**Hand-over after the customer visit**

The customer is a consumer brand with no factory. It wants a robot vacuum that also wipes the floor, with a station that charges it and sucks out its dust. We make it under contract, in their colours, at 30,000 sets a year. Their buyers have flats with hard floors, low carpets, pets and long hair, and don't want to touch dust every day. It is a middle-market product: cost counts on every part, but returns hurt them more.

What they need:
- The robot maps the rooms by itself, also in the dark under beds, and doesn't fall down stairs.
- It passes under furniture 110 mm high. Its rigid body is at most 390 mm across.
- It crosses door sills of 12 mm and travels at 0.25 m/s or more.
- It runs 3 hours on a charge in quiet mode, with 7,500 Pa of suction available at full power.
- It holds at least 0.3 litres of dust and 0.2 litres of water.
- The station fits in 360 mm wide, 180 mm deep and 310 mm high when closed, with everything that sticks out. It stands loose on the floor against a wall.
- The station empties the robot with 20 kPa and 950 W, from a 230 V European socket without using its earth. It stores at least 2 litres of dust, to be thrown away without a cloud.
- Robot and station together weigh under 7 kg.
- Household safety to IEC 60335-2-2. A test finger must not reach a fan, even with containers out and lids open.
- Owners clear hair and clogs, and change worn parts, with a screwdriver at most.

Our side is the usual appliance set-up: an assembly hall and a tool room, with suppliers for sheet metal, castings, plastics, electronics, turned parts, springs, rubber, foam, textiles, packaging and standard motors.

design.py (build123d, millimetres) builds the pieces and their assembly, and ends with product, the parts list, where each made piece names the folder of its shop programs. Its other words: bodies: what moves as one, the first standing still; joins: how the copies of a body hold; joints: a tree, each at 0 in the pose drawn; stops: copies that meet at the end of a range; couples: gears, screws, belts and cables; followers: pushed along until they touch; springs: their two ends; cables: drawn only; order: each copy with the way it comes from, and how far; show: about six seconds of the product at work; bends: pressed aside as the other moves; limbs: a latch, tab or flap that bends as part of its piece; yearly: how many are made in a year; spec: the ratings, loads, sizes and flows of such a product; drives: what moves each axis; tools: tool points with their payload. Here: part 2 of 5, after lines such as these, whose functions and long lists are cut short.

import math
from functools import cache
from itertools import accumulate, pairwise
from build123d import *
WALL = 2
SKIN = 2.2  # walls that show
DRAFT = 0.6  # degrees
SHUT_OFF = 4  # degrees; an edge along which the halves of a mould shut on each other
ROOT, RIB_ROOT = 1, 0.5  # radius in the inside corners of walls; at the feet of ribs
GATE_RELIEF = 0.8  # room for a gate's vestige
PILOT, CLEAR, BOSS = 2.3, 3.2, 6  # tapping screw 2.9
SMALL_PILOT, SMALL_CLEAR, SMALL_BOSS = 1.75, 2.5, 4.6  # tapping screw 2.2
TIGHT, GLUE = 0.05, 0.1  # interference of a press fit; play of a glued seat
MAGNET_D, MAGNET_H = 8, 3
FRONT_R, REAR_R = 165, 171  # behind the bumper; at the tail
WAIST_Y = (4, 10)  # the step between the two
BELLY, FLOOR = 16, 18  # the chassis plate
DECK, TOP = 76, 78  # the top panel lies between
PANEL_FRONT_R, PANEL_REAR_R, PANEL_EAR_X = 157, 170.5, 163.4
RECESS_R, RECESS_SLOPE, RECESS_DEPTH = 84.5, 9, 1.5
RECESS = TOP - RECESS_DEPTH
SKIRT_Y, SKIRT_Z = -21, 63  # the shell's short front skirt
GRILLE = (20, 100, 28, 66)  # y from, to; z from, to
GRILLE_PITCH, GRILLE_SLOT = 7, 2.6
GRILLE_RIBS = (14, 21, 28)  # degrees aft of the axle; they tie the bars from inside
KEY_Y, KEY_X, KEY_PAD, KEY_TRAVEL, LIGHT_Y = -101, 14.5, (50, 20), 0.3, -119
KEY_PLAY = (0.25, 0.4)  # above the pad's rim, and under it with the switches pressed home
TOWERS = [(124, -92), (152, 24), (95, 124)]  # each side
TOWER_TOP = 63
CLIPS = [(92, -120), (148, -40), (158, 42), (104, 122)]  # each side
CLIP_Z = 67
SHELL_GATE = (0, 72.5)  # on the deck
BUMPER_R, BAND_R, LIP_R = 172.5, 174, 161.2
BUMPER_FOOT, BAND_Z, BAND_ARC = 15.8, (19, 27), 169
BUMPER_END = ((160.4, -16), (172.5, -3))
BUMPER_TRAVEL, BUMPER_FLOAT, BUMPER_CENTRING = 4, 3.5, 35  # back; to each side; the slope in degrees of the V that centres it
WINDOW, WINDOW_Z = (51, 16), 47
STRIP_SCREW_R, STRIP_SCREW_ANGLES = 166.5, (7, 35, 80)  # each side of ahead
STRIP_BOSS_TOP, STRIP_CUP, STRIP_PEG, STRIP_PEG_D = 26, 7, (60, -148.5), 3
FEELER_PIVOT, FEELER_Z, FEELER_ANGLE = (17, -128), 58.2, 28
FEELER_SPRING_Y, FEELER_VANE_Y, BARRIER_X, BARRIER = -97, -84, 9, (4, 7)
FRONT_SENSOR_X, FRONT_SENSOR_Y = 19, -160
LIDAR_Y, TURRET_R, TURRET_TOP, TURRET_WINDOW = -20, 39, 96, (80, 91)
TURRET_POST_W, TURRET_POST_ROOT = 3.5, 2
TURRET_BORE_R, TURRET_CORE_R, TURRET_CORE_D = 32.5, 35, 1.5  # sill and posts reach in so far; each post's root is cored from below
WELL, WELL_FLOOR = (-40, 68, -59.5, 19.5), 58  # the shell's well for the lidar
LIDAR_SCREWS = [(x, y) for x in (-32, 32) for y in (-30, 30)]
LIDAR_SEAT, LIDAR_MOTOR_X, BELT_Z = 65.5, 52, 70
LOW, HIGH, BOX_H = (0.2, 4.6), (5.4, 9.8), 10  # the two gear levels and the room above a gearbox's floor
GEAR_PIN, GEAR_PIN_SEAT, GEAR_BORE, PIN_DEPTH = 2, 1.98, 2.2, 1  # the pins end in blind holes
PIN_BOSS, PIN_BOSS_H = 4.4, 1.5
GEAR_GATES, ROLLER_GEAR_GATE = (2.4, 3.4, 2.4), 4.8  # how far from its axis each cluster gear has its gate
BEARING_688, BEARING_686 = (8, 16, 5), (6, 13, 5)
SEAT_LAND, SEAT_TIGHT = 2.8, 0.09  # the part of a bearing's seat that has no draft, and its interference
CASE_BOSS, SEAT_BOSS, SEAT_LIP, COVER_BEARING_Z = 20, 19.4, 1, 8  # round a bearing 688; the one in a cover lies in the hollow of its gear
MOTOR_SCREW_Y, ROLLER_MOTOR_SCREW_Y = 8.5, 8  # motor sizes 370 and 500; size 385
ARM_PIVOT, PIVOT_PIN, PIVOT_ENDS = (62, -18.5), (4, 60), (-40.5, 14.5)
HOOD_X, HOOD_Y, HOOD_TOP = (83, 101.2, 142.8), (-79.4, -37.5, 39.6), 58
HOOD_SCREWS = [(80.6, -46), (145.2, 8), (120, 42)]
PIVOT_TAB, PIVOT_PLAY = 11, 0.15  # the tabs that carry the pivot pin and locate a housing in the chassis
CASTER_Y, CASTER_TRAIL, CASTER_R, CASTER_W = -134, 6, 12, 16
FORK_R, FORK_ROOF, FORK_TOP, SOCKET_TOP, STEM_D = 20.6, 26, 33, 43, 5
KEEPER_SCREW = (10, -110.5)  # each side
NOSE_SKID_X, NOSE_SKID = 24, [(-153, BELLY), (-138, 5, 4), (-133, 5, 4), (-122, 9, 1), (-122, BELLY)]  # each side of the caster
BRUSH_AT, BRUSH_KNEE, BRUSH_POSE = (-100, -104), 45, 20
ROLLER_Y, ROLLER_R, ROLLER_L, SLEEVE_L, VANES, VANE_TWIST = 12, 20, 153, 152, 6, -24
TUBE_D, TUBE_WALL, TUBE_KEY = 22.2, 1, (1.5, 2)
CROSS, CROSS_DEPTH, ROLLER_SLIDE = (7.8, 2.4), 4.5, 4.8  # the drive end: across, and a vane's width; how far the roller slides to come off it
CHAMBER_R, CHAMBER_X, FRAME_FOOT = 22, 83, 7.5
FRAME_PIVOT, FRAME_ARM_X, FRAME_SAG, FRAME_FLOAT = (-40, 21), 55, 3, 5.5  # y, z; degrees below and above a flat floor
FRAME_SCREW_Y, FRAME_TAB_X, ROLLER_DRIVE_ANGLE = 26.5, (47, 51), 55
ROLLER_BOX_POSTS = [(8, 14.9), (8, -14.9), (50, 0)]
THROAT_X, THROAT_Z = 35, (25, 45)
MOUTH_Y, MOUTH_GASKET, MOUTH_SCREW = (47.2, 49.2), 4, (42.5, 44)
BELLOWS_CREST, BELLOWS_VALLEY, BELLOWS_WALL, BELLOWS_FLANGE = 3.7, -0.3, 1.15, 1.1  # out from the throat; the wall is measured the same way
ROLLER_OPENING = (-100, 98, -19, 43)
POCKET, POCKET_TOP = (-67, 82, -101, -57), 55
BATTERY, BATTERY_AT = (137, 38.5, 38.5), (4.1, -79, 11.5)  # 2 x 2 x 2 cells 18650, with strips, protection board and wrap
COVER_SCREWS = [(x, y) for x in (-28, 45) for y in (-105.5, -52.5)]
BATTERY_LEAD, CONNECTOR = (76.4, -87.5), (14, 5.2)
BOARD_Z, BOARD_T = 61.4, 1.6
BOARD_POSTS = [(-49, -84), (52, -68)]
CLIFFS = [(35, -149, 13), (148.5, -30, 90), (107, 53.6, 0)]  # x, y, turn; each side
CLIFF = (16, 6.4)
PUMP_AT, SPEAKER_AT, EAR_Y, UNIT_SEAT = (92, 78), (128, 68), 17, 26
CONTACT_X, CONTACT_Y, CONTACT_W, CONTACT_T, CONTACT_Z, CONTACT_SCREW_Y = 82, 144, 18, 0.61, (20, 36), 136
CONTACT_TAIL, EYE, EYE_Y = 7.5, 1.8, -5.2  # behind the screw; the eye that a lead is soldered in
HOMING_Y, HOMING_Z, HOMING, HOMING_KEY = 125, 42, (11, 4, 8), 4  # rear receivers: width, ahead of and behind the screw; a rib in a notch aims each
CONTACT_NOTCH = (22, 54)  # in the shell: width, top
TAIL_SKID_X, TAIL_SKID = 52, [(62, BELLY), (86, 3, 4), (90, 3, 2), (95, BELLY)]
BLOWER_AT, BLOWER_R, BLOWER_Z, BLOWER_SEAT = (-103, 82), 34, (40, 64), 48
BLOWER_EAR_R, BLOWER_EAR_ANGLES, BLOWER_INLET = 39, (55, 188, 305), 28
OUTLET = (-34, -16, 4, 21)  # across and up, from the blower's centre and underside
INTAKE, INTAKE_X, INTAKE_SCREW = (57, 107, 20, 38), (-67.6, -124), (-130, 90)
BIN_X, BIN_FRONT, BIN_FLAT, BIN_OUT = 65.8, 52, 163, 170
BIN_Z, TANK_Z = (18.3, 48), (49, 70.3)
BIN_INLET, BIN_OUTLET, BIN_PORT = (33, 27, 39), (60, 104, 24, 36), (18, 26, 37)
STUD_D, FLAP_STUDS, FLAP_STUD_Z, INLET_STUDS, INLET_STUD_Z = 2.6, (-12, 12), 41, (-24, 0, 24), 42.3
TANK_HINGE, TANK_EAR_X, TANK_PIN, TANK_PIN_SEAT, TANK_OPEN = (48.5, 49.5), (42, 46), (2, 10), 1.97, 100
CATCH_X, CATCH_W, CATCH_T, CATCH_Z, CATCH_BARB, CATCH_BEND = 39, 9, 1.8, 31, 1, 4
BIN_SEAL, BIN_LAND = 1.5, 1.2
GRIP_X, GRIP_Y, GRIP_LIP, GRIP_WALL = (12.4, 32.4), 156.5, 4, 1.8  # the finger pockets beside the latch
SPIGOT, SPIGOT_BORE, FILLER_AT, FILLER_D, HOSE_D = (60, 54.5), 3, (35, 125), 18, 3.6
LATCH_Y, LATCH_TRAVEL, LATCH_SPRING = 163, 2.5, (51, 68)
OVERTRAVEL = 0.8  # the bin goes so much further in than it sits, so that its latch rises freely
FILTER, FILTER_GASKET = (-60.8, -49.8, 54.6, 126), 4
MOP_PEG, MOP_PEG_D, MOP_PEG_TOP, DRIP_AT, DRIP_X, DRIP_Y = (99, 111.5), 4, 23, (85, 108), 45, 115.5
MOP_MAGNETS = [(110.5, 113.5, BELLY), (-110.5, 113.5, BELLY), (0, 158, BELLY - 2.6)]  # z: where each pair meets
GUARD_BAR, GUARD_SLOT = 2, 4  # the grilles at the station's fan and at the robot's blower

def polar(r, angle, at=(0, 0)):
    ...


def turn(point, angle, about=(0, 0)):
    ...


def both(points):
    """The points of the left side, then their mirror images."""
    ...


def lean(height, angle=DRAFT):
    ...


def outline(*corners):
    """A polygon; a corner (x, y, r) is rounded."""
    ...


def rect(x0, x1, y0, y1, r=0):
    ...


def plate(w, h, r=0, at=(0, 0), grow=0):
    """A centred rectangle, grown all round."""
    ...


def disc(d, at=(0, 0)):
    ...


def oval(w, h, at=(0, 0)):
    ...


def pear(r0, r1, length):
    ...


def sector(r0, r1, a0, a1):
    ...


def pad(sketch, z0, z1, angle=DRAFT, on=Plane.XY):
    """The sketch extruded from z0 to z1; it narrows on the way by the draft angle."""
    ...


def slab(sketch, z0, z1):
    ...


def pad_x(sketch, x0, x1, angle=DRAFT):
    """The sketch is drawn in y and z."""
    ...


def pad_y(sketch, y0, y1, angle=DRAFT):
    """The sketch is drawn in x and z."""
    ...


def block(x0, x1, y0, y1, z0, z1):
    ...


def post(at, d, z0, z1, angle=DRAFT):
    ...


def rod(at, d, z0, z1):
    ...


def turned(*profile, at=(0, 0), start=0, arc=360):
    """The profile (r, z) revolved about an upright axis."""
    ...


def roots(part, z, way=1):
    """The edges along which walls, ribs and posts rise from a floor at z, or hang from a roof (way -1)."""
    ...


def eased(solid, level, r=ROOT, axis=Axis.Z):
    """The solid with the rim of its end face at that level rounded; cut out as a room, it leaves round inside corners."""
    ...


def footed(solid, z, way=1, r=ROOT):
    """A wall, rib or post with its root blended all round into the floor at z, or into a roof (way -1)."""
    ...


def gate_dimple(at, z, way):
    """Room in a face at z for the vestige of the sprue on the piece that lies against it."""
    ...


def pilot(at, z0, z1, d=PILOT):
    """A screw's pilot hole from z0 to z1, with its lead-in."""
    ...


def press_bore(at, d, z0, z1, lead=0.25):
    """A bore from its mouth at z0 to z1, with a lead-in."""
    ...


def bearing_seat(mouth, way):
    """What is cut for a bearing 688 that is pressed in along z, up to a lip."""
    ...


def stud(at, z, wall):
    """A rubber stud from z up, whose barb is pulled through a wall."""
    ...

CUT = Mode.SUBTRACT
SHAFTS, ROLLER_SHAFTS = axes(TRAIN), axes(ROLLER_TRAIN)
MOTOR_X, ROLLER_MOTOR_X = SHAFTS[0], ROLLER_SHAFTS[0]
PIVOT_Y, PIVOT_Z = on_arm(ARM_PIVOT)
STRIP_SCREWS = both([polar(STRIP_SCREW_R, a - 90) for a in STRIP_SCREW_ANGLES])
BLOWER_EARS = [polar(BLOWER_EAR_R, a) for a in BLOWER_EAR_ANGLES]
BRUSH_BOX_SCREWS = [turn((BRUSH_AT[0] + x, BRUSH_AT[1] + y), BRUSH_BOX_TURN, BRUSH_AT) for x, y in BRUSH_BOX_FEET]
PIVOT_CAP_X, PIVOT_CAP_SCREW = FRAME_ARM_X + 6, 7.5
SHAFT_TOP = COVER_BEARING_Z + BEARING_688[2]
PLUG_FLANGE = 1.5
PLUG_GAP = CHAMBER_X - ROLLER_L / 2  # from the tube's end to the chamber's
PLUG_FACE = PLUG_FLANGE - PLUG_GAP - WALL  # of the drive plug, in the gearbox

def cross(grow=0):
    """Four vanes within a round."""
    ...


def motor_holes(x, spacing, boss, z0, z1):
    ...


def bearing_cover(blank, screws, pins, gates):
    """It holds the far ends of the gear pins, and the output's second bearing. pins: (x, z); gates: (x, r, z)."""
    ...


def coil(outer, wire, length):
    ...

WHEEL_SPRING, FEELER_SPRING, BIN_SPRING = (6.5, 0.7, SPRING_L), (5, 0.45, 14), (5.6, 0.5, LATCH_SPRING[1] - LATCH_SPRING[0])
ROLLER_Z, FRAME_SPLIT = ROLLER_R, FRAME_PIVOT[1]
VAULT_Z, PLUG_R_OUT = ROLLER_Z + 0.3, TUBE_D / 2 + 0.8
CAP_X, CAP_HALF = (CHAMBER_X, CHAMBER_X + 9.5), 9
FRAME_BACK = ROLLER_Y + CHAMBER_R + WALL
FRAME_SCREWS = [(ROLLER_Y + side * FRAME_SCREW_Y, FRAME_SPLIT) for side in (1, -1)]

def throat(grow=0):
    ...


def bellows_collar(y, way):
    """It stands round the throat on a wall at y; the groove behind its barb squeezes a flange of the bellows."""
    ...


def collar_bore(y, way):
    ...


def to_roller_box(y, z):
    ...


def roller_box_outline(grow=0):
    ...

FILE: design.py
def make_roller_case():
    """Its floor closes the frame's open end and carries the motor. A spigot centres it in the frame's vault, and a shroud round the drive plug keeps hair from the bearing."""
    r, shroud = FRAME_SCREW_Y + 3.4, PLUG_R_OUT + 0.4
    flange = outline(*[(*to_roller_box(ROLLER_Y + y, z), c) for y, z, c in [(-24, FRAME_FOOT, 1), (24, FRAME_FOOT, 1), (r, FRAME_SPLIT - 3, 2), (r, 33, 8), (12, 46, 8), (-r, 40, 4), (-r, FRAME_SPLIT - 3, 2)]])
    with BuildPart() as p:
        add([slab(flange, -WALL, 0), pad(roller_box_outline(0.1), -WALL, BOX_H, 1)])
        add(eased(pad(roller_box_outline(0.08 - WALL), BOX_H, 0, 1), 0), mode=CUT)
        add([*[post(at, SMALL_BOSS + 0.3, 0, BOX_H) for at in ROLLER_BOX_POSTS], rod((ROLLER_SHAFTS[1], 0), PIN_BOSS, 0, PIN_BOSS_H)])
        add([post((0, 0), SEAT_BOSS, -WALL, -BEARING_688[2] - SEAT_LIP), pad(sector(shroud, shroud + 1.5, -58 - ROLLER_DRIVE_ANGLE, 238 - ROLLER_DRIVE_ANGLE), -WALL, PLUG_FACE - 1)])
        add(Pos(*to_roller_box(ROLLER_Y, VAULT_Z)) * pad(sector(CHAMBER_R - 1.5, CHAMBER_R - 0.1, 5 - ROLLER_DRIVE_ANGLE, 175 - ROLLER_DRIVE_ANGLE), -WALL, -WALL - 2.5, 4))
        add([bearing_seat(0, -1), *[pilot(at, BOX_H, 2, SMALL_PILOT) for at in ROLLER_BOX_POSTS]], mode=CUT)
        add([press_bore((ROLLER_SHAFTS[1], 0), GEAR_PIN_SEAT, PIN_BOSS_H, -PIN_DEPTH), *[rod(to_roller_box(*at), CLEAR, -WALL, 0) for at in FRAME_SCREWS]], mode=CUT)
        add(motor_holes(ROLLER_MOTOR_X, ROLLER_MOTOR_SCREW_Y, 10, -WALL, 0), mode=CUT)
    return p.part


def make_roller_cover():
    blank = [slab(roller_box_outline(-0.1), BOX_H, BOX_H + WALL), rod((0, 0), SEAT_BOSS, COVER_BEARING_Z, SHAFT_TOP + SEAT_LIP)]
    return bearing_cover(blank, ROLLER_BOX_POSTS, [(ROLLER_SHAFTS[1], BOX_H)], [(ROLLER_SHAFTS[1], ROLLER_GEAR_GATE, BOX_H)])


def make_roller_tube():
    """An extrusion with two keys inside."""
    bore = TUBE_D / 2 - TUBE_WALL
    with BuildPart() as p:
        with BuildSketch():
            Circle(TUBE_D / 2)
            Circle(bore, mode=CUT)
            add([rect(side * (bore - TUBE_KEY[0]), side * (bore + 0.5), -TUBE_KEY[1] / 2, TUBE_KEY[1] / 2) for side in (1, -1)])
        extrude(amount=ROLLER_L)
    return p.part


def make_roller_sleeve():
    """All rubber, with vanes in a V that leads the dirt to the middle."""
    with BuildSketch() as section:
        Circle(TUBE_D / 2 + 1.8)
        with PolarLocations((ROLLER_R + TUBE_D / 2) / 2, VANES):
            Rectangle(ROLLER_R - TUBE_D / 2 - 0.05, 1.4)
    half = Solid.extrude_linear_with_rotation(section.face(), (0, 0, 0), (0, 0, SLEEVE_L / 2), VANE_TWIST)
    with BuildPart() as p:
        add(half)
        mirror(about=Plane.XY)
        add(rod((0, 0), TUBE_D - 0.6, -ROLLER_L, ROLLER_L), mode=CUT)
    return p.part


def roller_plug():
    """A flange and a spigot for the tube's end, slotted for its keys."""
    seat = TUBE_D / 2 - TUBE_WALL + SEAT_TIGHT / 2
    with BuildPart() as p:
        add(turned((0, -0.5), (seat - 1.9, -0.5), (seat - 1.8, -6), (seat - 0.4, -6), (seat, -5.5), (seat, 0), (PLUG_R_OUT, 0), (PLUG_R_OUT, PLUG_FLANGE), (0, PLUG_FLANGE)))
        add([pad(rect(side * (seat - 2.5), side * (seat + 1), -TUBE_KEY[1] / 2 - 0.1, TUBE_KEY[1] / 2 + 0.1), 0, -6, -DRAFT) for side in (1, -1)], mode=CUT)
    return p.part


def make_drive_plug():
    """Its socket takes the cross of the drive gear, and a dimple the vestige of that gear's gate."""
    floor = PLUG_FLANGE - CROSS_DEPTH
    with BuildPart() as p:
        add([roller_plug(), pad(cross(1.8), -0.5, floor - 1.8)])
        add([pad(cross(0.08), PLUG_FLANGE, floor), turned((0, PLUG_FLANGE), (CROSS[0] / 2 + 0.7, PLUG_FLANGE), (0, PLUG_FLANGE - 1)), post((0, 0), CROSS[1], floor, floor - 0.6, 10)], mode=CUT)
    return p.part


def make_idle_plug():
    """Its journal takes bearing 686."""
    r, shoulder = BEARING_686[0] / 2 + TIGHT / 4, PLUG_GAP - 0.1
    with BuildPart() as p:
        add([roller_plug(), turned((0, PLUG_FLANGE), (4, PLUG_FLANGE), (3.9, shoulder), (r, shoulder), (r, shoulder + 5.4), (r - 0.4, shoulder + 5.8), (0, shoulder + 5.8))])
        add(post((0, 0), 2.4, -0.5, shoulder + 4), mode=CUT)
    return p.part


def make_end_cap():
    seat, length = (BEARING_686[1] - SEAT_TIGHT) / 2, CAP_X[1] - CAP_X[0]
    with BuildPart() as p:
        add(pad(plate(2 * CAP_HALF, 2 * CAP_HALF, 6), 0, length))
        add(turned((0, 0), (seat + 0.4, 0), (seat + 0.06, 0.4), (seat, BEARING_686[2] - SEAT_LAND), (seat, BEARING_686[2]), (5.6, BEARING_686[2]), (5.45, length - 1.5), (3.6, length - 1.5), (3.6, length), (0, length)), mode=CUT)
    return p.part


def bellows(inset=0):
    """Two folds between two flanges."""
    y0, y1 = FRAME_BACK + BELLOWS_FLANGE, MOUTH_Y[0] - BELLOWS_FLANGE
    folds = [(y0 + k * (y1 - y0) / 4, BELLOWS_VALLEY if k % 2 else BELLOWS_CREST) for k in range(5)]
    with BuildPart() as p:
        for y, grow in folds:
            with BuildSketch(Plane.XZ.offset(-y)):
                add(throat(grow - inset))
        loft(ruled=True)
    return p.part


def make_inlet_boot():
    """A thin bellows of 30 Shore A from the collar of the floating frame to that of the fixed mouth."""
    with BuildPart() as p:
        add(bellows())
        add(bellows(BELLOWS_WALL), mode=CUT)
        add([pad_y(throat(BELLOWS_CREST) - throat(BELLOWS_VALLEY), y, y + way * BELLOWS_FLANGE, 0) for y, way in ((FRAME_BACK, 1), (MOUTH_Y[0], -1))])
    return p.part


def make_inlet_mouth():
    """It holds the bellows' far flange, and the gasket that the bin is pushed against. Its ears are slotted from the front."""
    (y0, y1), (x, y), half, top, ear = MOUTH_Y, MOUTH_SCREW, THROAT_X + 5, THROAT_Z[1] + 4, UNIT_SEAT + WALL
    side_line = [(half - 1, FLOOR), (half - 1, UNIT_SEAT), (x + 3.5, UNIT_SEAT), (x + 3.5, ear + 4), (half, ear + 10), (half, top, 3)]
    with BuildPart() as p:
        add(pad_y(outline(*side_line, *[(-c[0], *c[1:]) for c in reversed(side_line)]), y0, y1, 0))
        add([*bellows_collar(y0, -1), *[pad_y(rect(side * (x - 3.5), side * (x + 3.5), UNIT_SEAT, ear), y0, y - 3) for side in (1, -1)]])
        add([collar_bore(y0, -1), *[cut for at in both([MOUTH_SCREW]) for cut in (rod(at, CLEAR, UNIT_SEAT, ear), pad_y(plate(CLEAR, 6, at=(at[0], ear)), y, y - 4, -3))]], mode=CUT)
    return p.part


def make_mouth_gasket():
    return gasket(throat(2.8), throat(-0.6), MOUTH_GASKET)


# ---------------------------------------------------------------- body

def arc_y(r, x):
    return math.sqrt(r * r - x * x)


def body_outline(inset=0):
    """Round, and stepped in where the bumper wraps it."""
    front, rear, (y0, y1) = FRONT_R - inset, REAR_R - inset, [y + 0.4 * inset for y in WAIST_Y]
    with BuildSketch() as s:
        with BuildLine():
            ThreePointArc((-arc_y(front, y0), y0), (0, -front), (arc_y(front, y0), y0))
            ThreePointArc((-arc_y(rear, y1), y1), (0, rear), (arc_y(rear, y1), y1))
            for side in (1, -1):
                Line((side * arc_y(front, y0), y0), (side * arc_y(rear, y1), y1))
        make_face()
    return s.sketch


def recess(z):
    """The U-shaped recess round the turret, sunk into a face at height z; it runs out at the front."""
    profile = [(0, z - RECESS_DEPTH), (RECESS_R - RECESS_SLOPE, z - RECESS_DEPTH), (RECESS_R, z), (RECESS_R, z + 5), (0, z + 5)]
    with BuildPart() as p:
        add(turned(*profile, at=(0, LIDAR_Y), arc=180))
        add(pad_y(outline(*profile[1:-1], *[(-r, h) for r, h in reversed(profile[1:-1])]), LIDAR_Y, -200, 0))
    return p.part


def tower(at, z0, z1, d, roof, hole):
    """A hollow post, cored from z0: its outside, and what is cut from it."""
    way, taper = math.copysign(1, z1 - z0), 2 * lean(abs(z1 - z0))
    return post(at, d + taper, z0, z1), [post(at, d - 3.4 + taper, z0, z1 - way * roof), rod(at, hole, z1 - way * roof, z1)]


def wheel_opening(side):
    """Its front end is wider, for the housing's tabs."""
    (x0, x1, x2), rear, (y0, y1) = HOOD_X, HOOD_Y[2] - WALL, [PIVOT_Y + 0.5 + way * PIVOT_TAB / 2 for way in (-1, 1)]
    corners = [(x0 - 0.1, y0, 1), (x2 + 0.1, y0, 1), (x2 + 0.1, y1, 1), (x2 - WALL, y1), (x2 - WALL, rear, 1), (x1 + WALL, rear, 1), (x1 + WALL, y1, 1), (x0 - 0.1, y1, 1)]
    return outline(*[(side * x, *rest) for x, *rest in corners])


def strip_notch(x, y):
    """A cup of the bumper strip floats in it; its end and sides stop the bumper when it is pushed in."""
    half, end = STRIP_CUP / 2 + BUMPER_FLOAT, y + STRIP_CUP / 2 + BUMPER_TRAVEL
    return rect(x - half, x + half, end - 34, end, STRIP_CUP / 2)


def peg_window(x, y):
    """The springs draw a peg of the bumper strip into its V, which centres the bumper."""
    r = STRIP_PEG_D / 2 + 0.05
    half, apex, end = r + BUMPER_FLOAT, y - r / math.cos(math.radians(BUMPER_CENTRING)), y + r + BUMPER_TRAVEL + 0.4
    flank = apex + lean(half, BUMPER_CENTRING)
    return outline((x, apex, r), (x + half, flank, r), (x + half, end, r), (x - half, end, r), (x - half, flank, r))


BAY_X, BAY_FRONT = BIN_X + 0.4, (BIN_FRONT - 4.4, BIN_FRONT - 2.2)
FEELER_POSTS = both([FEELER_PIVOT])
BATTERY_END = BATTERY_AT[0] + BATTERY[0] / 2 + 0.1
FEELER_FOOT = FEELER_Z - 3.1
CHASSIS_RIBS = [(79, 117, -95.8, -94.2), (23, 86, -134.8, -133.2), (67, 112, 47.2, 48.8), (67, 119, 100.2, 101.8), (-48, 48, -45.8, -44.2)]  # x from, to; y from, to
UNIT_SCREWS = [(x, y + side * EAR_Y) for x, y in (PUMP_AT, SPEAKER_AT) for side in (1, -1)]

@cache
def make_chassis():
    caster, well_roof, (x0, x1, y0, y1) = (0, CASTER_Y), FORK_TOP + 0.1, POCKET
    towers = [tower(at, BELLY, TOWER_TOP, 9.8, WALL, CLEAR) for at in both(TOWERS)]
    towers += [tower((BLOWER_AT[0] + x, BLOWER_AT[1] + y), BELLY, BLOWER_SEAT, 7, 9, PILOT) for x, y in BLOWER_EARS]
    towers = [(footed(solid, FLOOR), cuts) for solid, cuts in towers]
    towers += [tower(at, well_roof, FEELER_FOOT, 8, 4, PILOT) for at in FEELER_POSTS]
    bay = lambda side, a, b: footed(pad(rect(side * BAY_X, side * (BAY_X + 2.5), a, b), FLOOR, TANK_Z[1] - 6), FLOOR, r=RIB_ROOT)
    ahead, behind = BAY_FRONT[0] - 0.4, BAY_FRONT[1] + 0.2
    bay_end = [(53, ahead), (BAY_X + 2, ahead), (BAY_X + 2, behind + 2), (BAY_X, behind + 2), (BAY_X, behind, ROOT), (53, behind)]
    wall_r, lip_r = FRONT_R - 2.5, REAR_R - 4.3
    with BuildPart() as p:
        extrude(Plane.XY.offset(BELLY) * body_outline(), amount=FLOOR - BELLY)
        # front wall between the bumper's bosses, and lips that locate the shell
        add([pad(sector(wall_r, FRONT_R - 0.1, side * a - 90, side * b - 90), FLOOR, 55) for side in (1, -1) for a, b in ((12, 31.5), (40, 69))])
        add([pad(sector(lip_r, REAR_R - SKIN - 0.3, 90 + side * 34, 90 + side * 84), FLOOR, FLOOR + 5) for side in (1, -1)])
        fillet([e for e in roots(p.part, FLOOR).filter_by(GeomType.CIRCLE) if min(abs(e.radius - r) for r in (wall_r, lip_r)) < 0.01], ROOT)
        # battery pocket, with the seat of the bumper springs and posts for the board
        add(footed(pad(rect(x0, x1, y0, y1, 4), FLOOR, POCKET_TOP), FLOOR, r=HOOD_X[0] - x1 - 0.2))
        add([pad(rect(-1.04, 1.04, FEELER_SPRING_Y - 3.2, FEELER_SPRING_Y + 4), POCKET_TOP, BOARD_Z), pad(plate(12, 1.2, at=(0, FEELER_SPRING_Y + 3.4)), POCKET_TOP, BOARD_Z),
             block(-6, 6, FEELER_SPRING_Y - 3.2, FEELER_SPRING_Y + 3, POCKET_TOP, FEELER_Z - FEELER_SPRING[0] / 2 - 0.1)])
        add([post(at, BOSS, POCKET_TOP, BOARD_Z) for at in BOARD_POSTS])
        # caster well
        add([footed(post(caster, 2 * FORK_R + 6.6, FLOOR, well_roof + WALL), FLOOR), footed(post(caster, 9.6, well_roof + WALL, SOCKET_TOP), well_roof + WALL)])
        # bay of the bin, with its stops and the seat of the water socket
        add([bay(1, BAY_FRONT[1] - 1, 152), bay(-1, INTAKE[1] + 2.6, 152), bay(-1, BAY_FRONT[1] - 1, INTAKE[0] - 2.6)])
        add([pad(outline(*[(side * x, *rest) for x, *rest in bay_end]), FLOOR, SPIGOT[1] + 6) for side in (1, -1)])
        add([pad(rect(x - 0.8, x + 0.8, BAY_FRONT[0], BIN_FRONT + 0.3 - OVERTRAVEL), FLOOR, FLOOR + 6) for x in (-60, 60)])
        add([block(x - 1, x + 1, BIN_FRONT + 3, 158, FLOOR, BIN_Z[0] - 0.05) for x in (-52, 52)])
        add([footed(pad(rect(*rib), FLOOR, FLOOR + 12), FLOOR, r=RIB_ROOT) for rib in CHASSIS_RIBS])
        # bosses
        add([solid for solid, _ in towers])
        add([post(at, 5.6, FEELER_FOOT, BOARD_Z) for at in FEELER_POSTS])
        add([post(at, BOSS, FLOOR, UNIT_SEAT) for at in (*COVER_SCREWS, *UNIT_SCREWS, INTAKE_SCREW, *both([KEEPER_SCREW]))])
        for x, y in both([(CONTACT_X, CONTACT_SCREW_Y)]):
            add([post((x, y), BOSS + 0.3, FLOOR, CONTACT_Z[1]), pad(plate(CONTACT_W, 2.2, at=(x, CONTACT_Y - CONTACT_T - 1.2)), FLOOR, CONTACT_Z[1] - 1.5)])
            key = lambda start: rect(x - math.copysign(start, x), x - math.copysign(HOMING_KEY + 2.5, x), HOMING_Y - 1, HOMING_Y + 1)
            add([post((x, HOMING_Y), BOSS + 0.3, FLOOR, HOMING_Z), pad(key(0), FLOOR, HOMING_Z - 1), pad(key(HOMING_KEY), FLOOR, HOMING_Z + BOARD_T)])
        add([rod((x, y), MAGNET_D + 3.4, z, max(z + MAGNET_H + 1.4, FLOOR)) for x, y, z in MOP_MAGNETS] + [post(at, MOP_PEG_D + 3.4, FLOOR, MOP_PEG_TOP) for at in both([MOP_PEG])])
        add([rod(BRUSH_BOX_SCREWS[1], BOSS + 3, FLOOR, FLOOR + 2.5), *[post(at, BOSS, FLOOR, UNIT_SEAT) for at in both([MOUTH_SCREW])]])
        # ribs at the ends of the pivot pins, and the skids that the tail rocks onto when the mop is off
        add([pad(plate(1.6, 8, at=(side * x, PIVOT_Y)), FLOOR, PIVOT_Z + 3) for side in (1, -1) for x in (HOOD_X[0] - 1.05, HOOD_X[0] + PIVOT_PIN[1] + 1.05)])
        add([pad_x(outline(*TAIL_SKID), x - 2, x + 2, 0) & pad(plate(2.4, 200, at=(x, 50)), BELLY, 0) for x in (TAIL_SKID_X, -TAIL_SKID_X)])
        # the skids that lift the nose onto a sill
        add([pad_x(outline(*NOSE_SKID), x - 2, x + 2, 0) & pad(plate(2.4, 60, at=(x, CASTER_Y)), BELLY, 0) for x in (NOSE_SKID_X, -NOSE_SKID_X)])
        # rooms and openings
        add([eased(pad(rect(x0 + WALL, x1 - WALL, y0 + WALL, y1 - WALL, 2), BELLY, POCKET_TOP - WALL), POCKET_TOP - WALL), eased(post(caster, 2 * FORK_R + 2.6, BELLY, well_roof), well_roof)], mode=CUT)
        add(pad(rect(BATTERY_END, BATTERY_END + 2, BATTERY_AT[1] + 6, y1 - 1), POCKET_TOP - WALL, FLOOR + 8))
        fillet(p.edges(Select.NEW), RIB_ROOT)
        add([slab(s, BELLY, FLOOR) for s in (wheel_opening(1), wheel_opening(-1), rect(*ROLLER_OPENING, 2) - [disc(BOSS + 1, at) for at in both([MOUTH_SCREW])], disc(CASE_BOSS + 0.2, BRUSH_AT), disc(HOSE_D, DRIP_AT))], mode=CUT)
        add([slab(strip_notch(*at), BELLY, FLOOR) for at in STRIP_SCREWS], mode=CUT)
        add([slab(peg_window(*at), BELLY, FLOOR + ROOT) for at in both([STRIP_PEG])] + [rod(BRUSH_BOX_SCREWS[1], BOSS + 0.2, FLOOR, FLOOR + 2.5)], mode=CUT)
        add([place * slab(plate(*CLIFF, grow=0.1), BELLY, FLOOR) for place in CLIFF_PLACES], mode=CUT)
        add([slab(plate(*CONNECTOR[::-1], at=BATTERY_LEAD, grow=0.1), POCKET_TOP - WALL, POCKET_TOP), rod(caster, STEM_D + 0.2, well_roof, SOCKET_TOP)], mode=CUT)
        add(pad_y(oval(8, 28, (SPIGOT[0], SPIGOT[1] + 10)), 45, BIN_FRONT, 0), mode=CUT)
        # holes
        add([cut for _, cuts in towers for cut in cuts], mode=CUT)
        add([rod(at, CLEAR, BELLY, FLOOR) for at in (*both(HOOD_SCREWS), *BRUSH_BOX_SCREWS, *both([(PIVOT_CAP_X, FRAME_PIVOT[0] - PIVOT_CAP_SCREW)]))] + [press_bore(at, MOP_PEG_D + 0.2, BELLY, MOP_PEG_TOP, 0.6) for at in both([MOP_PEG])], mode=CUT)
        add([rod(at, 2.4, BELLY, FLOOR) for at in both([(PIVOT_CAP_X, FRAME_PIVOT[0] + 4.8)])], mode=CUT)
        add([rod((x, y), MAGNET_D + GLUE, z, z + MAGNET_H) for x, y, z in MOP_MAGNETS], mode=CUT)
        add([pilot(at, BOARD_Z, FEELER_FOOT - 4) for at in FEELER_POSTS] + [pilot(at, BOARD_Z, POCKET_TOP - WALL) for at in BOARD_POSTS], mode=CUT)
        add([pilot(at, BELLY, UNIT_SEAT) for at in (*COVER_SCREWS, *both([KEEPER_SCREW]))] + [pilot(at, UNIT_SEAT, BELLY) for at in (*UNIT_SCREWS, INTAKE_SCREW, *both([MOUTH_SCREW]))], mode=CUT)
        for x, y, top in both([(CONTACT_X, CONTACT_SCREW_Y, CONTACT_Z[1]), (CONTACT_X, HOMING_Y, HOMING_Z)]):
            add([pilot((x, y), top, top - 10), post((x, y), 3, BELLY, top - 10)], mode=CUT)
    return p.part


CLIFF_PLACES = [Pos(side * x, y) * Rot(Z=side * angle) for side in (1, -1) for x, y, angle in CLIFFS]


def make_battery_cover():
    x0, x1, y0, y1 = POCKET
    foot = BATTERY_AT[2] - WALL
    with BuildPart() as p:
        add([pad(rect(x0, x1, y0, y1, 4), BELLY, foot, 8), *[post(at, 10, BELLY, foot, 8) for at in COVER_SCREWS]])
        add(eased(pad(rect(x0 + WALL, x1 - WALL, y0 + WALL, y1 - WALL, 2), BELLY, BATTERY_AT[2], 4), BATTERY_AT[2], RIB_ROOT), mode=CUT)
        add([post(at, 6.2, foot, BELLY - WALL) for at in COVER_SCREWS] + [rod(at, CLEAR, foot, BELLY) for at in COVER_SCREWS], mode=CUT)
    return p.part


def well_outline(grow=0):
    x0, x1, y0, y1 = WELL
    return rect(x0 - grow, x1 + grow, y0 - grow, y1 + grow, 5 + grow)


@cache
def shell_skin():
    with BuildPart() as p:
        add(pad(body_outline(), FLOOR, DECK))
        add([recess(DECK), eased(pad(well_outline(), DECK, WELL_FLOOR), WELL_FLOOR)], mode=CUT)
    return p.part


@cache
def shell_room():
    roof, sunk, flat = DECK - WALL, DECK - WALL - RECESS_DEPTH, RECESS_R - RECESS_SLOPE
    with BuildSketch() as plan:
        add(body_outline(SKIN))
        fillet(plan.vertices(), 2 * ROOT)
    up_to = lambda z: eased(pad(plan.sketch, FLOOR, z), z)
    well = eased(pad(well_outline(WALL), DECK, WELL_FLOOR - WALL), WELL_FLOOR - WALL, ROOT + WALL)
    with BuildPart() as p:
        add(up_to(roof))
        add([recess(roof), footed(well, sunk, -1), slab(well_outline(WALL + ROOT), sunk, DECK)], mode=CUT)
        add(block(-flat, flat, -200, KEY_Y, sunk - ROOT, sunk) - up_to(sunk), mode=CUT)
    return p.part


def grille():
    """Slots at 45 degrees that lean forward, drawn in y and z."""
    y0, y1, z0, z1 = GRILLE
    high = z1 - z0
    with BuildSketch() as s:
        for y in range(y0 + GRILLE_PITCH, y1 + high - 4, GRILLE_PITCH):
            Polygon((y, z0), (y + GRILLE_SLOT, z0), (y + GRILLE_SLOT - high, z1), (y - high, z1), align=None)
        add(rect(*GRILLE), mode=Mode.INTERSECT)
    return s.sketch


def key_outline(grow=0):
    return oval(KEY_PAD[0] + 2 * grow, KEY_PAD[1] + 2 * grow, (0, KEY_Y))


LIGHT_SEAT = DECK - RECESS_DEPTH - 1
KEY_RIM = LIGHT_SEAT - KEY_PLAY[0]
KEY_SEAT, LATCH_HOOK = KEY_RIM - KEY_TRAVEL - KEY_PLAY[1], (12, 4)


def under_skirt():
    """What is left open under the shell's front skirt; its rear edge leans, for the step in the mould's parting."""
    return pad(rect(-200, 200, -200, SKIRT_Y), FLOOR, SKIRT_Z, SHUT_OFF) - slab(disc(2 * FRONT_R - 12), 0, TOP)


def tail_openings(reach=180):
    """The bin's opening and the notches for the charging contacts."""
    notches = [rect(x - CONTACT_NOTCH[0] / 2, x + CONTACT_NOTCH[0] / 2, y - 15, reach) for x, y in both([(CONTACT_X, CONTACT_Y)])]
    return [pad(rect(-BIN_X - 0.9, BIN_X + 0.9, 140, reach), FLOOR, DECK - WALL), *[pad(notch, FLOOR, CONTACT_NOTCH[1]) for notch in notches]]


@cache
def make_upper_shell():
    lidar_screws = [(x, LIDAR_Y + y) for x, y in LIDAR_SCREWS]
    with BuildPart() as p:
        add(shell_skin())
        add(shell_room(), mode=CUT)
        add([under_skirt(), *tail_openings()], mode=CUT)
        add([pad(Rot(Z=90 + side * (90 - a)) * rect(REAR_R - 4.7, REAR_R - 1.4, -0.9, 0.9), DECK - WALL, GRILLE[2] - 2) for side in (1, -1) for a in GRILLE_RIBS])
        add([pad_x(face, side * 128, side * 175, 0) - shell_room() for side in (1, -1) for face in grille().faces()], mode=CUT)
        add([post(at, BOSS + 0.3, DECK - WALL, TOWER_TOP) for at in both(TOWERS)] + [post(at, BOSS + 0.3, WELL_FLOOR, LIDAR_SEAT) for at in lidar_screws])
        add([pad(rect(side * (x + 0.15), side * (x + 1.6), y - 4, y + 4), DECK - WALL - 1, CLIP_Z) + block(side * (x + 0.15), side * (x + 1.6), y - 4, y + 4, DECK - WALL - 1, DECK - RECESS_DEPTH - 0.2)
             for side in (1, -1) for x, y in CLIPS])
        add([block(side * (x - 2.6), side * (x + 0.15), y - 3.4, y + 3.4, CLIP_Z, DECK) for side in (1, -1) for x, y in CLIPS], mode=CUT)
        add(slab(key_outline(3.8), KEY_SEAT - 1.2, KEY_RIM))
        add([pilot(at, TOWER_TOP, TOWER_TOP + 9.5) for at in both(TOWERS)] + [pilot(at, LIDAR_SEAT, WELL_FLOOR - WALL) for at in lidar_screws], mode=CUT)
        add([rod((LIDAR_MOTOR_X, LIDAR_Y), 26, WELL_FLOOR - WALL, WELL_FLOOR), slab(oval(14, 7, (0, WELL[2] + 5)), WELL_FLOOR - WALL, WELL_FLOOR)], mode=CUT)
        add([slab(key_outline(-1), CLIP_Z, DECK), slab(key_outline(2.3), KEY_SEAT, DECK), rod((0, LIGHT_Y), 4.2, CLIP_Z, DECK), rod((0, LIGHT_Y), 6, LIGHT_SEAT, DECK),
             slab(plate(*LATCH_HOOK, at=(0, LATCH_Y - 0.55), grow=0.6), DECK - WALL, DECK)], mode=CUT)
    return p.part


def panel_outline():
    ear_y, front_y = -8, -15
    corners = [(arc_y(PANEL_FRONT_R, front_y), front_y), (PANEL_EAR_X, ear_y), (PANEL_EAR_X, WAIST_Y[0]), (arc_y(PANEL_REAR_R, WAIST_Y[1]), WAIST_Y[1])]
    with BuildSketch() as s:
        with BuildLine():
            for side in (1, -1):
                Polyline(*[(side * x, y) for x, y in corners])
            for (x, y), crown in ((corners[0], -PANEL_FRONT_R), (corners[-1], PANEL_REAR_R)):
                ThreePointArc((x, y), (0, crown), (-x, y))
        make_face()
    return s.sketch


CLIP_BARB = 0.65
CLIP_TIP = CLIP_Z + 0.1 - CLIP_BARB


@cache
def make_top_panel():
    """Its barbs are ramped both ways, so it can be prised off to reach the lidar's screws."""
    low = DECK - RECESS_DEPTH
    with BuildPart() as p:
        extrude(Plane.XY.offset(low) * panel_outline(), amount=TOP - low)
        add([turned((PANEL_FRONT_R - 4, TOP), (PANEL_FRONT_R + 1, TOP - 1.5), (PANEL_FRONT_R + 1, TOP), start=186.5, arc=167),
             turned((PANEL_REAR_R - 1.2, TOP), (PANEL_REAR_R + 0.4, TOP - 1.6), (PANEL_REAR_R + 0.4, TOP), arc=180), recess(TOP)], mode=CUT)
        add(block(-180, 180, -180, 180, low, DECK) - recess(DECK), mode=CUT)
        add([rod((0, LIDAR_Y), 2 * TURRET_R + 0.4, low, TOP), slab(key_outline(0.3), low, TOP), rod((0, LIGHT_Y), 2.8, low, TOP), gate_dimple(SHELL_GATE, DECK, 1)], mode=CUT)
        for side in (1, -1):
            for x, y in CLIPS:
                clip = [(-1.5, DECK + 0.3), (0, DECK + 0.3), (0, CLIP_Z + 0.1), (CLIP_BARB, CLIP_TIP), (CLIP_BARB, CLIP_TIP - 0.4), (-0.5, CLIP_TIP - 2.4), (-1.35, CLIP_TIP - 2.4)]
                add(pad_y(outline(*[(side * (x + a), z) for a, z in clip]), y - 3, y + 3, 0))
    return p.part


def make_key_pad():
    """One cap that stands on both switches; its thin rim has play between deck and panel, and a flat at each end, one of them for the gate."""
    rim = key_outline(2) & plate(KEY_PAD[0] + 2 * (2 - GATE_RELIEF), 2 * KEY_PAD[1], at=(0, KEY_Y))
    with BuildPart() as p:
        add([slab(rim, KEY_RIM, KEY_RIM + 1), slab(key_outline(), KEY_RIM + 1, RECESS + 0.2)])
        chamfer(p.edges().group_by(Axis.Z)[-1], 0.5)
        add(slab(key_outline(-1.4), KEY_RIM, RECESS - 1.2), mode=CUT)
        add([post((x, KEY_Y), 2.6, RECESS - 1.2, BOARD_Z + BOARD_T + 5) for x in (KEY_X, -KEY_X)])
    return p.part


def make_light_guide():
    """Its collar lies between deck and panel, with room round it for the gate."""
    with BuildPart() as p:
        add(turned((0, BOARD_Z + 4), (1.75, BOARD_Z + 4), (2, LIGHT_SEAT), (2.5, LIGHT_SEAT), (2.5, RECESS - WALL), (1.3, RECESS - WALL), (1.3, RECESS), (0, RECESS)))
    return p.part


def turret_post():
    """It stands on +x, with round roots. The cap is welded to its shoulder and to its head."""
    (sill, shoulder), head, half = TURRET_WINDOW, TURRET_TOP - WALL, TURRET_POST_W / 2
    foot = half + TURRET_POST_ROOT + 0.4
    flank = [(foot + 1, sill - 1), (foot, sill), (half, sill, TURRET_POST_ROOT), (half - lean(head - sill), head)]
    with BuildPart() as p:
        add(turned((TURRET_BORE_R, sill - 1), (TURRET_R - 0.15, sill - 1), (TURRET_R - 0.3, shoulder), (TURRET_R - WALL - 0.05, shoulder), (TURRET_R - WALL - 0.15, head, ROOT),
                   (TURRET_BORE_R + lean(head - sill), head), (TURRET_BORE_R, sill), start=-15, arc=30))
        add(pad_x(outline(*flank, *[(-y, *rest) for y, *rest in reversed(flank)]), 0, TURRET_R, 0), mode=Mode.INTERSECT)
    return p.part


def make_turret_guard():
    """Flange, collar and four posts; its feet hold the lidar down. The flange is set back at its gate."""
    top, (x0, x1, y0, y1), sill = DECK - RECESS_DEPTH, WELL, TURRET_WINDOW[0]
    feet = [tower(at, top, LIDAR_SEAT + WALL, 9.6, WALL, CLEAR) for at in LIDAR_SCREWS]
    with BuildPart() as p:
        extrude(Plane.XY.offset(top - WALL) * Pos(0, -LIDAR_Y) * (well_outline(-0.3) & rect(x0, x1 - GATE_RELIEF, y0, y1)), amount=WALL)
        add(turned((0, top - WALL), (TURRET_R, top - WALL), (TURRET_R - 0.1, sill - 0.8), (TURRET_R - 0.9, sill), (0, sill)))
        add(turned((0, top - WALL), (TURRET_R - WALL, top - WALL), (TURRET_R - 2.1, sill - WALL, ROOT), (TURRET_BORE_R, sill - WALL), (TURRET_BORE_R, sill), (0, sill)), mode=CUT)
        with PolarLocations(0, 4, start_angle=45):
            add(turret_post())
            add(post((TURRET_CORE_R, 0), TURRET_CORE_D, sill - WALL, sill + TURRET_POST_ROOT), mode=CUT)
        add([solid for solid, _ in feet])
        add([cut for _, cuts in feet for cut in cuts], mode=CUT)
    return p.part


def make_turret_cap():
    r, z = TURRET_R, TURRET_TOP
    with BuildPart() as p:
        add(turned((0, z), (r - 2.5, z), (r - 2.3, z - 0.4), (r - 1.9, z - 0.4), (r - 1.7, z), (r - 1.3, z), (r - 0.05, z - 1.3), (r, TURRET_WINDOW[1]),
                   (r - WALL, TURRET_WINDOW[1]), (r - 2.1, z - WALL, ROOT), (0, z - WALL)))
    return p.part


# ---------------------------------------------------------------- bumper

BUMPER_IN, BUMPER_SHOULDER, STRIP_SEAT = BUMPER_R - SKIN, TOP - 3.4, BELLY + WALL


def bumper_end(side):
    (x0, y0), (x1, y1) = BUMPER_END
    return pad(outline(*[(side * x, y) for x, y in [(x0 - 3, y0 - 3.2), (x1 + 3, y1 + 3.2), (x1 + 3, 10), (x0 - 3, 10)]]), 10, TOP + 2, -DRAFT)


def window_outline(grow=0):
    return plate(*WINDOW, 5, (0, WINDOW_Z), grow)


def window_opening():
    return pad_y(window_outline(), 2.6 - BUMPER_IN, -BUMPER_R - 1, -25)


@cache
def make_bumper():
    with BuildPart() as p:
        add(turned((BUMPER_R - 1, BUMPER_FOOT), (BUMPER_R, BAND_Z[0]), (BUMPER_R - 0.55, TOP - 3), (BUMPER_R - 3.3, TOP), (LIP_R, TOP), (LIP_R, DECK + 0.5),
                   (BUMPER_R - 3.8, DECK + 0.15), (BUMPER_IN - 0.55, BUMPER_SHOULDER), (BUMPER_IN + 0.05, BUMPER_FOOT), start=180, arc=180))
        add(turned((BUMPER_IN + 0.6, BUMPER_FOOT), (BUMPER_R - 0.6, BUMPER_FOOT), (BAND_R, BAND_Z[0]), (BAND_R - 0.1, BAND_Z[1]), (BUMPER_IN + 0.6, BAND_Z[1] + 3),
                   start=270 - BAND_ARC / 2, arc=BAND_ARC))
        for at in STRIP_SCREWS:
            web = Rot(Z=math.degrees(math.atan2(at[1], at[0]))) * rect(STRIP_SCREW_R, BUMPER_IN + 0.5, -0.8, 0.8)
            add([post(at, SMALL_BOSS + 0.2, STRIP_BOSS_TOP, STRIP_SEAT), pad(web, STRIP_BOSS_TOP, STRIP_SEAT)])
        add([pilot(at, STRIP_SEAT, STRIP_BOSS_TOP, SMALL_PILOT) for at in STRIP_SCREWS], mode=CUT)
        add([bumper_end(1), bumper_end(-1), window_opening()], mode=CUT)
    return p.part


def make_bumper_strip():
    """It closes the bumper under the chassis. Its cups float in wide notches, and two pegs in V-shaped windows stop and centre it in front."""
    foot = BUMPER_FOOT - 1.9
    with BuildPart() as p:
        add(turned((160.5, foot), (BUMPER_R - 4.4, foot), (BUMPER_R - 1.2, BUMPER_FOOT - 0.5), (BUMPER_R - 1.2, BUMPER_FOOT), (160.5, BUMPER_FOOT), start=186, arc=168))
        add([rod(at, STRIP_CUP, foot, STRIP_SEAT) for at in STRIP_SCREWS])
        add([solid for at in both([STRIP_PEG]) for solid in (rod(at, STRIP_CUP, foot, BUMPER_FOOT), rod(at, STRIP_PEG_D, BUMPER_FOOT, FLOOR))])
        add([solid for at in STRIP_SCREWS for solid in (rod(at, 4.6, foot, STRIP_SEAT - 1.4), rod(at, SMALL_CLEAR, foot, STRIP_SEAT))], mode=CUT)
    return p.part


def make_sensor_window():
    """A dark pane behind the bumper's opening, which carries the front sensor."""
    r = lambda z: BUMPER_IN + 0.05 - 0.6 * (z - BUMPER_FOOT) / (BUMPER_SHOULDER - BUMPER_FOOT)
    z0, z1 = WINDOW_Z - 14, WINDOW_Z + 14
    with BuildPart() as p:
        add(turned((r(z0), z0), (r(z1), z1), (r(z1) - 1.8, z1), (r(z0) - 1.8, z0), start=255, arc=30))
        add(pad_y(window_outline(3), -150, -180, 0), mode=Mode.INTERSECT)
        add([pad_y(disc(SMALL_BOSS + 0.2, (x, WINDOW_Z)), -BUMPER_IN + 2.4, FRONT_SENSOR_Y) for x in (FRONT_SENSOR_X, -FRONT_SENSOR_X)])
        add([Plane.XZ * pilot((x, WINDOW_Z), -FRONT_SENSOR_Y, 6.4 - FRONT_SENSOR_Y, SMALL_PILOT) for x in (FRONT_SENSOR_X, -FRONT_SENSOR_X)], mode=CUT)
    return p.part


def make_feeler():
    """Bumper arm, about its pivot: a nose on the bumper, and a tail with the spring's seat and the vane of the light barrier."""
    (px, py), (tx, ty) = FEELER_PIVOT, polar(BUMPER_IN - 3.42, FEELER_ANGLE - 90)
    nose, seat, vane, tip = (tx - px, ty - py), FEELER_SPRING_Y - py, FEELER_VANE_Y - py, BARRIER_X + 0.8 - px
    with BuildPart() as p:
        with BuildSketch(Plane.XY.offset(-1.5)):
            add(Rot(Z=math.degrees(math.atan2(nose[1], nose[0]))) * pear(4.4, 3, math.hypot(*nose)))
            add(outline((-2, 0), (3, 0), (1, vane + 0.6), (tip, vane + 0.6), (tip, vane - 0.6), (-2, vane - 0.6)))
            add(rect(-5, -1, seat - 1.1, seat + 1.1))
        extrude(amount=3)
        add(rod((0, 0), 9.6, -3, 3))
        add(rod((0, 0), 5.8, -3, 3), mode=CUT)
    return p.part


def make_feeler_spring():
    return coil(*FEELER_SPRING)


def make_charging_plate():
    """An angle: its foot is screwed down, and its face looks astern."""
    t, z0, z1, y = CONTACT_T, *CONTACT_Z, CONTACT_Y - CONTACT_SCREW_Y
    with BuildPart() as p:
        add(pad_x(outline((-CONTACT_TAIL, z1), (y - t, z1, t), (y - t, z0), (y, z0), (y, z1 + t, 2 * t), (-CONTACT_TAIL, z1 + t)), -CONTACT_W / 2, CONTACT_W / 2, 0))
        add([rod((0, 0), CLEAR, z1, z1 + t), rod((0, EYE_Y), EYE, z1, z1 + t)], mode=CUT)
    return p.part


# ---------------------------------------------------------------- air path

def intake_section(grow=0):
    y0, y1, z0, z1 = INTAKE
    return rect(y0 - grow, y1 + grow, z0 - grow, z1 + grow, 3 + grow)


def blower_slots():
    """The port in the intake duct's roof. Its bars keep a finger from the impeller while the bin is out."""
    pitch = GUARD_BAR + GUARD_SLOT
    with BuildSketch() as s:
        Circle(BLOWER_INLET / 2)
        with GridLocations(1, pitch, 1, BLOWER_INLET // pitch):
            Rectangle(BLOWER_INLET, GUARD_BAR, mode=CUT)
        fillet([v for v in s.vertices() if abs(v.Y) > 1], RIB_ROOT)
    return [pad(Pos(*BLOWER_AT) * slot, INTAKE[3] - 3, BLOWER_Z[0], -DRAFT) for slot in s.faces()]


def make_intake_duct():
    """It leads from the bin's filter under the blower."""
    (x0, x1), (y0, y1, z0, z1) = INTAKE_X, INTAKE
    bore = pad_x(rect(y0 + WALL, y1 - WALL, z0 + WALL, z1 - WALL, 2 * ROOT), x0, x1 + WALL)
    with BuildPart() as p:
        add([pad_x(intake_section(), x0, x1), pad_x(intake_section(1.9), x0, x0 - WALL, 0)])
        add(pad_x(plate(9, WALL + 0.12, at=(INTAKE_SCREW[1], UNIT_SEAT + 1)), x1 + 1, INTAKE_SCREW[0] - 4))
        add([eased(bore, x1 + WALL, axis=Axis.X), *blower_slots(), rod(INTAKE_SCREW, CLEAR, FLOOR, 30)], mode=CUT)
    return p.part


def gasket(outer, inner, thickness):
    with BuildPart() as p:
        with BuildSketch():
            add(outer)
            add(inner, mode=CUT)
        extrude(amount=thickness)
    return p.part


def make_bin_gasket():
    return gasket(intake_section(1.8), intake_section(-1.8), 3)


BLOWER_GASKET = 3.5


def make_blower_gasket():
    return gasket(disc(BLOWER_INLET + 10), disc(BLOWER_INLET), BLOWER_GASKET)


def outlet_section(grow=0):
    return rect(OUTLET[0] - grow, OUTLET[1] + grow, OUTLET[2] - grow, OUTLET[3] + grow, 2 + grow)


def make_exhaust_duct():
    """A rubber sleeve on the blower's outlet, about the blower's origin. It ends short of the right grille, so that the air spreads over all its slots."""
    with BuildPart() as p:
        add(pad_x(outlet_section(1.5), -33, -66, 0))
        add(pad_x(outlet_section(-0.3), -33, -66, 0), mode=CUT)
        add(rod((-BLOWER_AT[0], -BLOWER_AT[1]), 2 * (REAR_R - SKIN - 9), -5, 30), mode=Mode.INTERSECT)
    return p.part


# ---------------------------------------------------------------- bin, tank and mop

def bin_outline(inset=0, flat=True):
    """Square in front, and part of the body's round behind; the dust box has a flat there for the station's port."""
    with BuildSketch() as s:
        add(rect(inset - BIN_X, BIN_X - inset, BIN_FRONT + inset, 200, 4 - inset))
        Circle(REAR_R - 0.4 - inset, mode=Mode.INTERSECT)
        if flat:
            add(rect(-BIN_X, BIN_X, BIN_FLAT - inset, 200), mode=CUT)
    return s.sketch


def bin_room(plan, floor, top):
    """The inside of dust box or tank, with round corners."""
    with BuildSketch() as s:
        add(plan)
        fillet(s.vertices().filter_by_position(Axis.Y, GRIP_Y - 2 * WALL, REAR_R), 2 * ROOT)
    return eased(pad(s.sketch, top, floor), floor)


BIN_LEDGE = BIN_Z[1] - 0.8  # inside the land that the seal lies on
FILTER_RIM, FILTER_Z = 4, (BIN_Z[0] + WALL, BIN_LEDGE)
TANK_LUG_X = (TANK_EAR_X[1] + 0.2, TANK_EAR_X[0] + TANK_PIN[1])


def opening(half, z0, z1, grow=0):
    return plate(2 * half, z1 - z0, 3, (0, (z0 + z1) / 2), grow)


def about_tank_hinge(*corners):
    return outline(*[(TANK_HINGE[0] + c[0], TANK_HINGE[1] + c[1], *c[2:]) for c in corners])

def make_dust_box():
    """The tank is its lid: it turns in two ears, whose noses stop it open, and its catch holds under a barb at the back."""
    (z0, z1), floor, wall = BIN_Z, BIN_Z[0] + WALL, BIN_FRONT - TANK_HINGE[0]
    nose, sill = turn((wall + lean(TANK_Z[1] - TANK_HINGE[1] - 5), 5), TANK_OPEN), BIN_LEDGE - 0.4 - TANK_HINGE[1]
    ear = about_tank_hinge((wall + 0.8, -10), (wall + 0.8, sill), (2.7, sill), (2.7, nose[1], 2.5), nose, (nose[0], -1))
    with BuildSketch() as room:
        add(bin_outline(WALL))
        add(rect(-BIN_X, FILTER[1] + 2.4, FILTER[3] + 0.4, FILTER[3] + 1.6), mode=CUT)  # the wall at the filter's end
        fillet(room.vertices().filter_by_position(Axis.Y, FILTER[3] + 1, FILTER[3] + 2).sort_by(Axis.X)[0], 2 * ROOT)
    with BuildPart() as p:
        add(pad(bin_outline(), z1, z0))
        add([bin_room(room.sketch, floor, z1), slab(bin_outline(BIN_LAND), BIN_LEDGE, z1)], mode=CUT)
        # ribs that hold the filter against its gasket
        add([pad(rect(FILTER[1] - 1, FILTER[1] + 1.9, *span), floor, BIN_LEDGE) & block(FILTER[1], 0, *span, floor, BIN_LEDGE)
             for span in ((BIN_FRONT + 1.2, FILTER[2] + FILTER_RIM), (FILTER[3] - FILTER_RIM, FILTER[3] + 1))])
        add([pad_x(ear, side * TANK_EAR_X[0], side * TANK_EAR_X[1], 0) for side in (1, -1)])
        add(pad_x(outline(*[(BIN_FLAT + a, CATCH_Z + h) for a, h in [(-1, 0), (CATCH_BARB + 0.1, 0), (CATCH_BARB + 0.1, 0.6), (-1, 4.4)]]), CATCH_X - 2.2, CATCH_X + 2.2, 0))
        add([pad_x(disc(TANK_PIN[0] + 0.2, TANK_HINGE), -BIN_X, BIN_X, 0), *[pad_y(disc(STUD_D, (x, FLAP_STUD_Z)), BIN_FLAT - 3, BIN_FLAT + 1, 0) for x in FLAP_STUDS],
             *[pad_y(disc(STUD_D, (x, INLET_STUD_Z)), BIN_FRONT - 1, BIN_FRONT + 3, 0) for x in INLET_STUDS]], mode=CUT)
        add([pad_y(opening(*BIN_INLET), BIN_FRONT - 1, BIN_FRONT + 3, 0), pad_y(opening(*BIN_PORT), BIN_FLAT - 3, BIN_FLAT + 1, 0),
             pad_x(rect(*BIN_OUTLET, 2), -BIN_X - 1, 3 - BIN_X, 0)], mode=CUT)
    return p.part


def make_bin_seal():
    """Soft foam under the tank; the box's narrow land presses a third into it."""
    return gasket(bin_outline(0.3), bin_outline(3.3), BIN_SEAL)


FLAP_T, FLAP_PAD, FLAP_LAP, INLET_FLAP_T = 1, 2.6, 2, 0.8


def make_emptying_flap():
    """A thick pad on a thin hinge: the robot's own suction holds it shut and bows it 0.3; the station's pulls it open. Drawn in x and height, with its studs up."""
    half, z0, z1 = BIN_PORT
    with BuildPart() as p:
        extrude(rect(-half - FLAP_LAP, half + FLAP_LAP, z0 - FLAP_LAP, FLAP_STUD_Z + 2.2, 2), amount=-FLAP_T)
        add(pad(rect(-half - FLAP_LAP, half + FLAP_LAP, z0 - FLAP_LAP, z1 + 0.5, 2), -FLAP_T, -FLAP_PAD, 10))
        add([stud((x, FLAP_STUD_Z), 0, WALL) for x in FLAP_STUDS])
    return p.part


def make_inlet_flap():
    """It keeps the dirt in while the bin is carried."""
    half, z0, _ = BIN_INLET
    with BuildPart() as p:
        extrude(rect(-half - FLAP_LAP, half + FLAP_LAP, z0 - FLAP_LAP, INLET_STUD_Z + 2.5, 2), amount=-INLET_FLAP_T)
        add([stud((x, INLET_STUD_Z), 0, WALL) for x in INLET_STUDS])
    return p.part


LATCH = (20, 10)
LATCH_FOOT, LATCH_NOTCH = 60, 8


def make_tank():
    """Fingers draw the bin by the pockets beside the latch. A thumb pulls the lip of the catch, and the tank swings up off the dust box."""
    (z0, z1), floor, wall = TANK_Z, TANK_Z[0] + WALL, BIN_FRONT - TANK_HINGE[0]
    pocket, grip = plate(*LATCH, ROOT, (0, LATCH_Y), 0.4), GRIP_X[1] + GRIP_WALL
    lug = about_tank_hinge((wall + 1, z0 - TANK_HINGE[1]), (wall + 1, 7), (-2.7, 2.2, 2), (-2.7, -2.7, 2.6), (1.8, -2.7, 1.5), (2.7, z0 - TANK_HINGE[1]))
    inner, outer = BIN_FLAT + 0.1, BIN_FLAT + 0.1 + CATCH_T
    catch = outline((inner, z0), (inner, CATCH_Z - 2.5), (inner + 2.4, CATCH_Z - 6.5), (outer + 2.4, CATCH_Z - 6.5), (outer + 2.4, CATCH_Z - 5.8), (outer, CATCH_Z - 2), (outer, z0))
    with BuildPart() as p:
        add(pad(bin_outline(flat=False), z1, z0))
        add(bin_room(bin_outline(WALL, False) - rect(-grip, grip, GRIP_Y - GRIP_WALL, 180), floor, z1), mode=CUT)
        add([footed(pad(plate(1.6, 50, at=(x, 105)), floor, z1), floor, r=RIB_ROOT) for x in (-18, 18)])  # baffles
        add([eased(room, floor) for room in (pad(pocket, z1, floor), *[pad(rect(side * GRIP_X[0], side * GRIP_X[1], GRIP_Y, 180, 2), z1, floor) for side in (1, -1)])], mode=CUT)
        add(pad(plate(5, 2 * GATE_RELIEF, at=(0, LATCH_Y - LATCH[1] / 2 - 0.4)), z1, LATCH_FOOT - LATCH_TRAVEL - 1), mode=CUT)  # the latch's gate runs in this groove
        add(rod((0, LATCH_Y), 4.2, floor, floor + 3))
        add([*[pad_x(lug, side * TANK_LUG_X[0], side * TANK_LUG_X[1], 0) for side in (1, -1)], pad_x(catch, CATCH_X - CATCH_W / 2, CATCH_X + CATCH_W / 2, 0)])
        add([block(CATCH_X - 2.5, CATCH_X + 2.5, BIN_FLAT, 170, CATCH_Z - 0.05, CATCH_Z + 4.5),
             *[Plane.YZ * press_bore(TANK_HINGE, TANK_PIN_SEAT, side * TANK_LUG_X[1], 0) for side in (1, -1)]], mode=CUT)
        add(pad_y(disc(5, SPIGOT), BIN_FRONT + 1, BIN_FRONT - 5))
        add([pad_y(disc(SPIGOT_BORE, SPIGOT), BIN_FRONT - 6, BIN_FRONT + 2.6, 0),
             pad(rect(-LATCH_NOTCH, LATCH_NOTCH, LATCH_Y + 4, 180), z1, LATCH_FOOT - LATCH_TRAVEL)], mode=CUT)
    return p.part


LID_TOP = TANK_Z[1] + 1.9
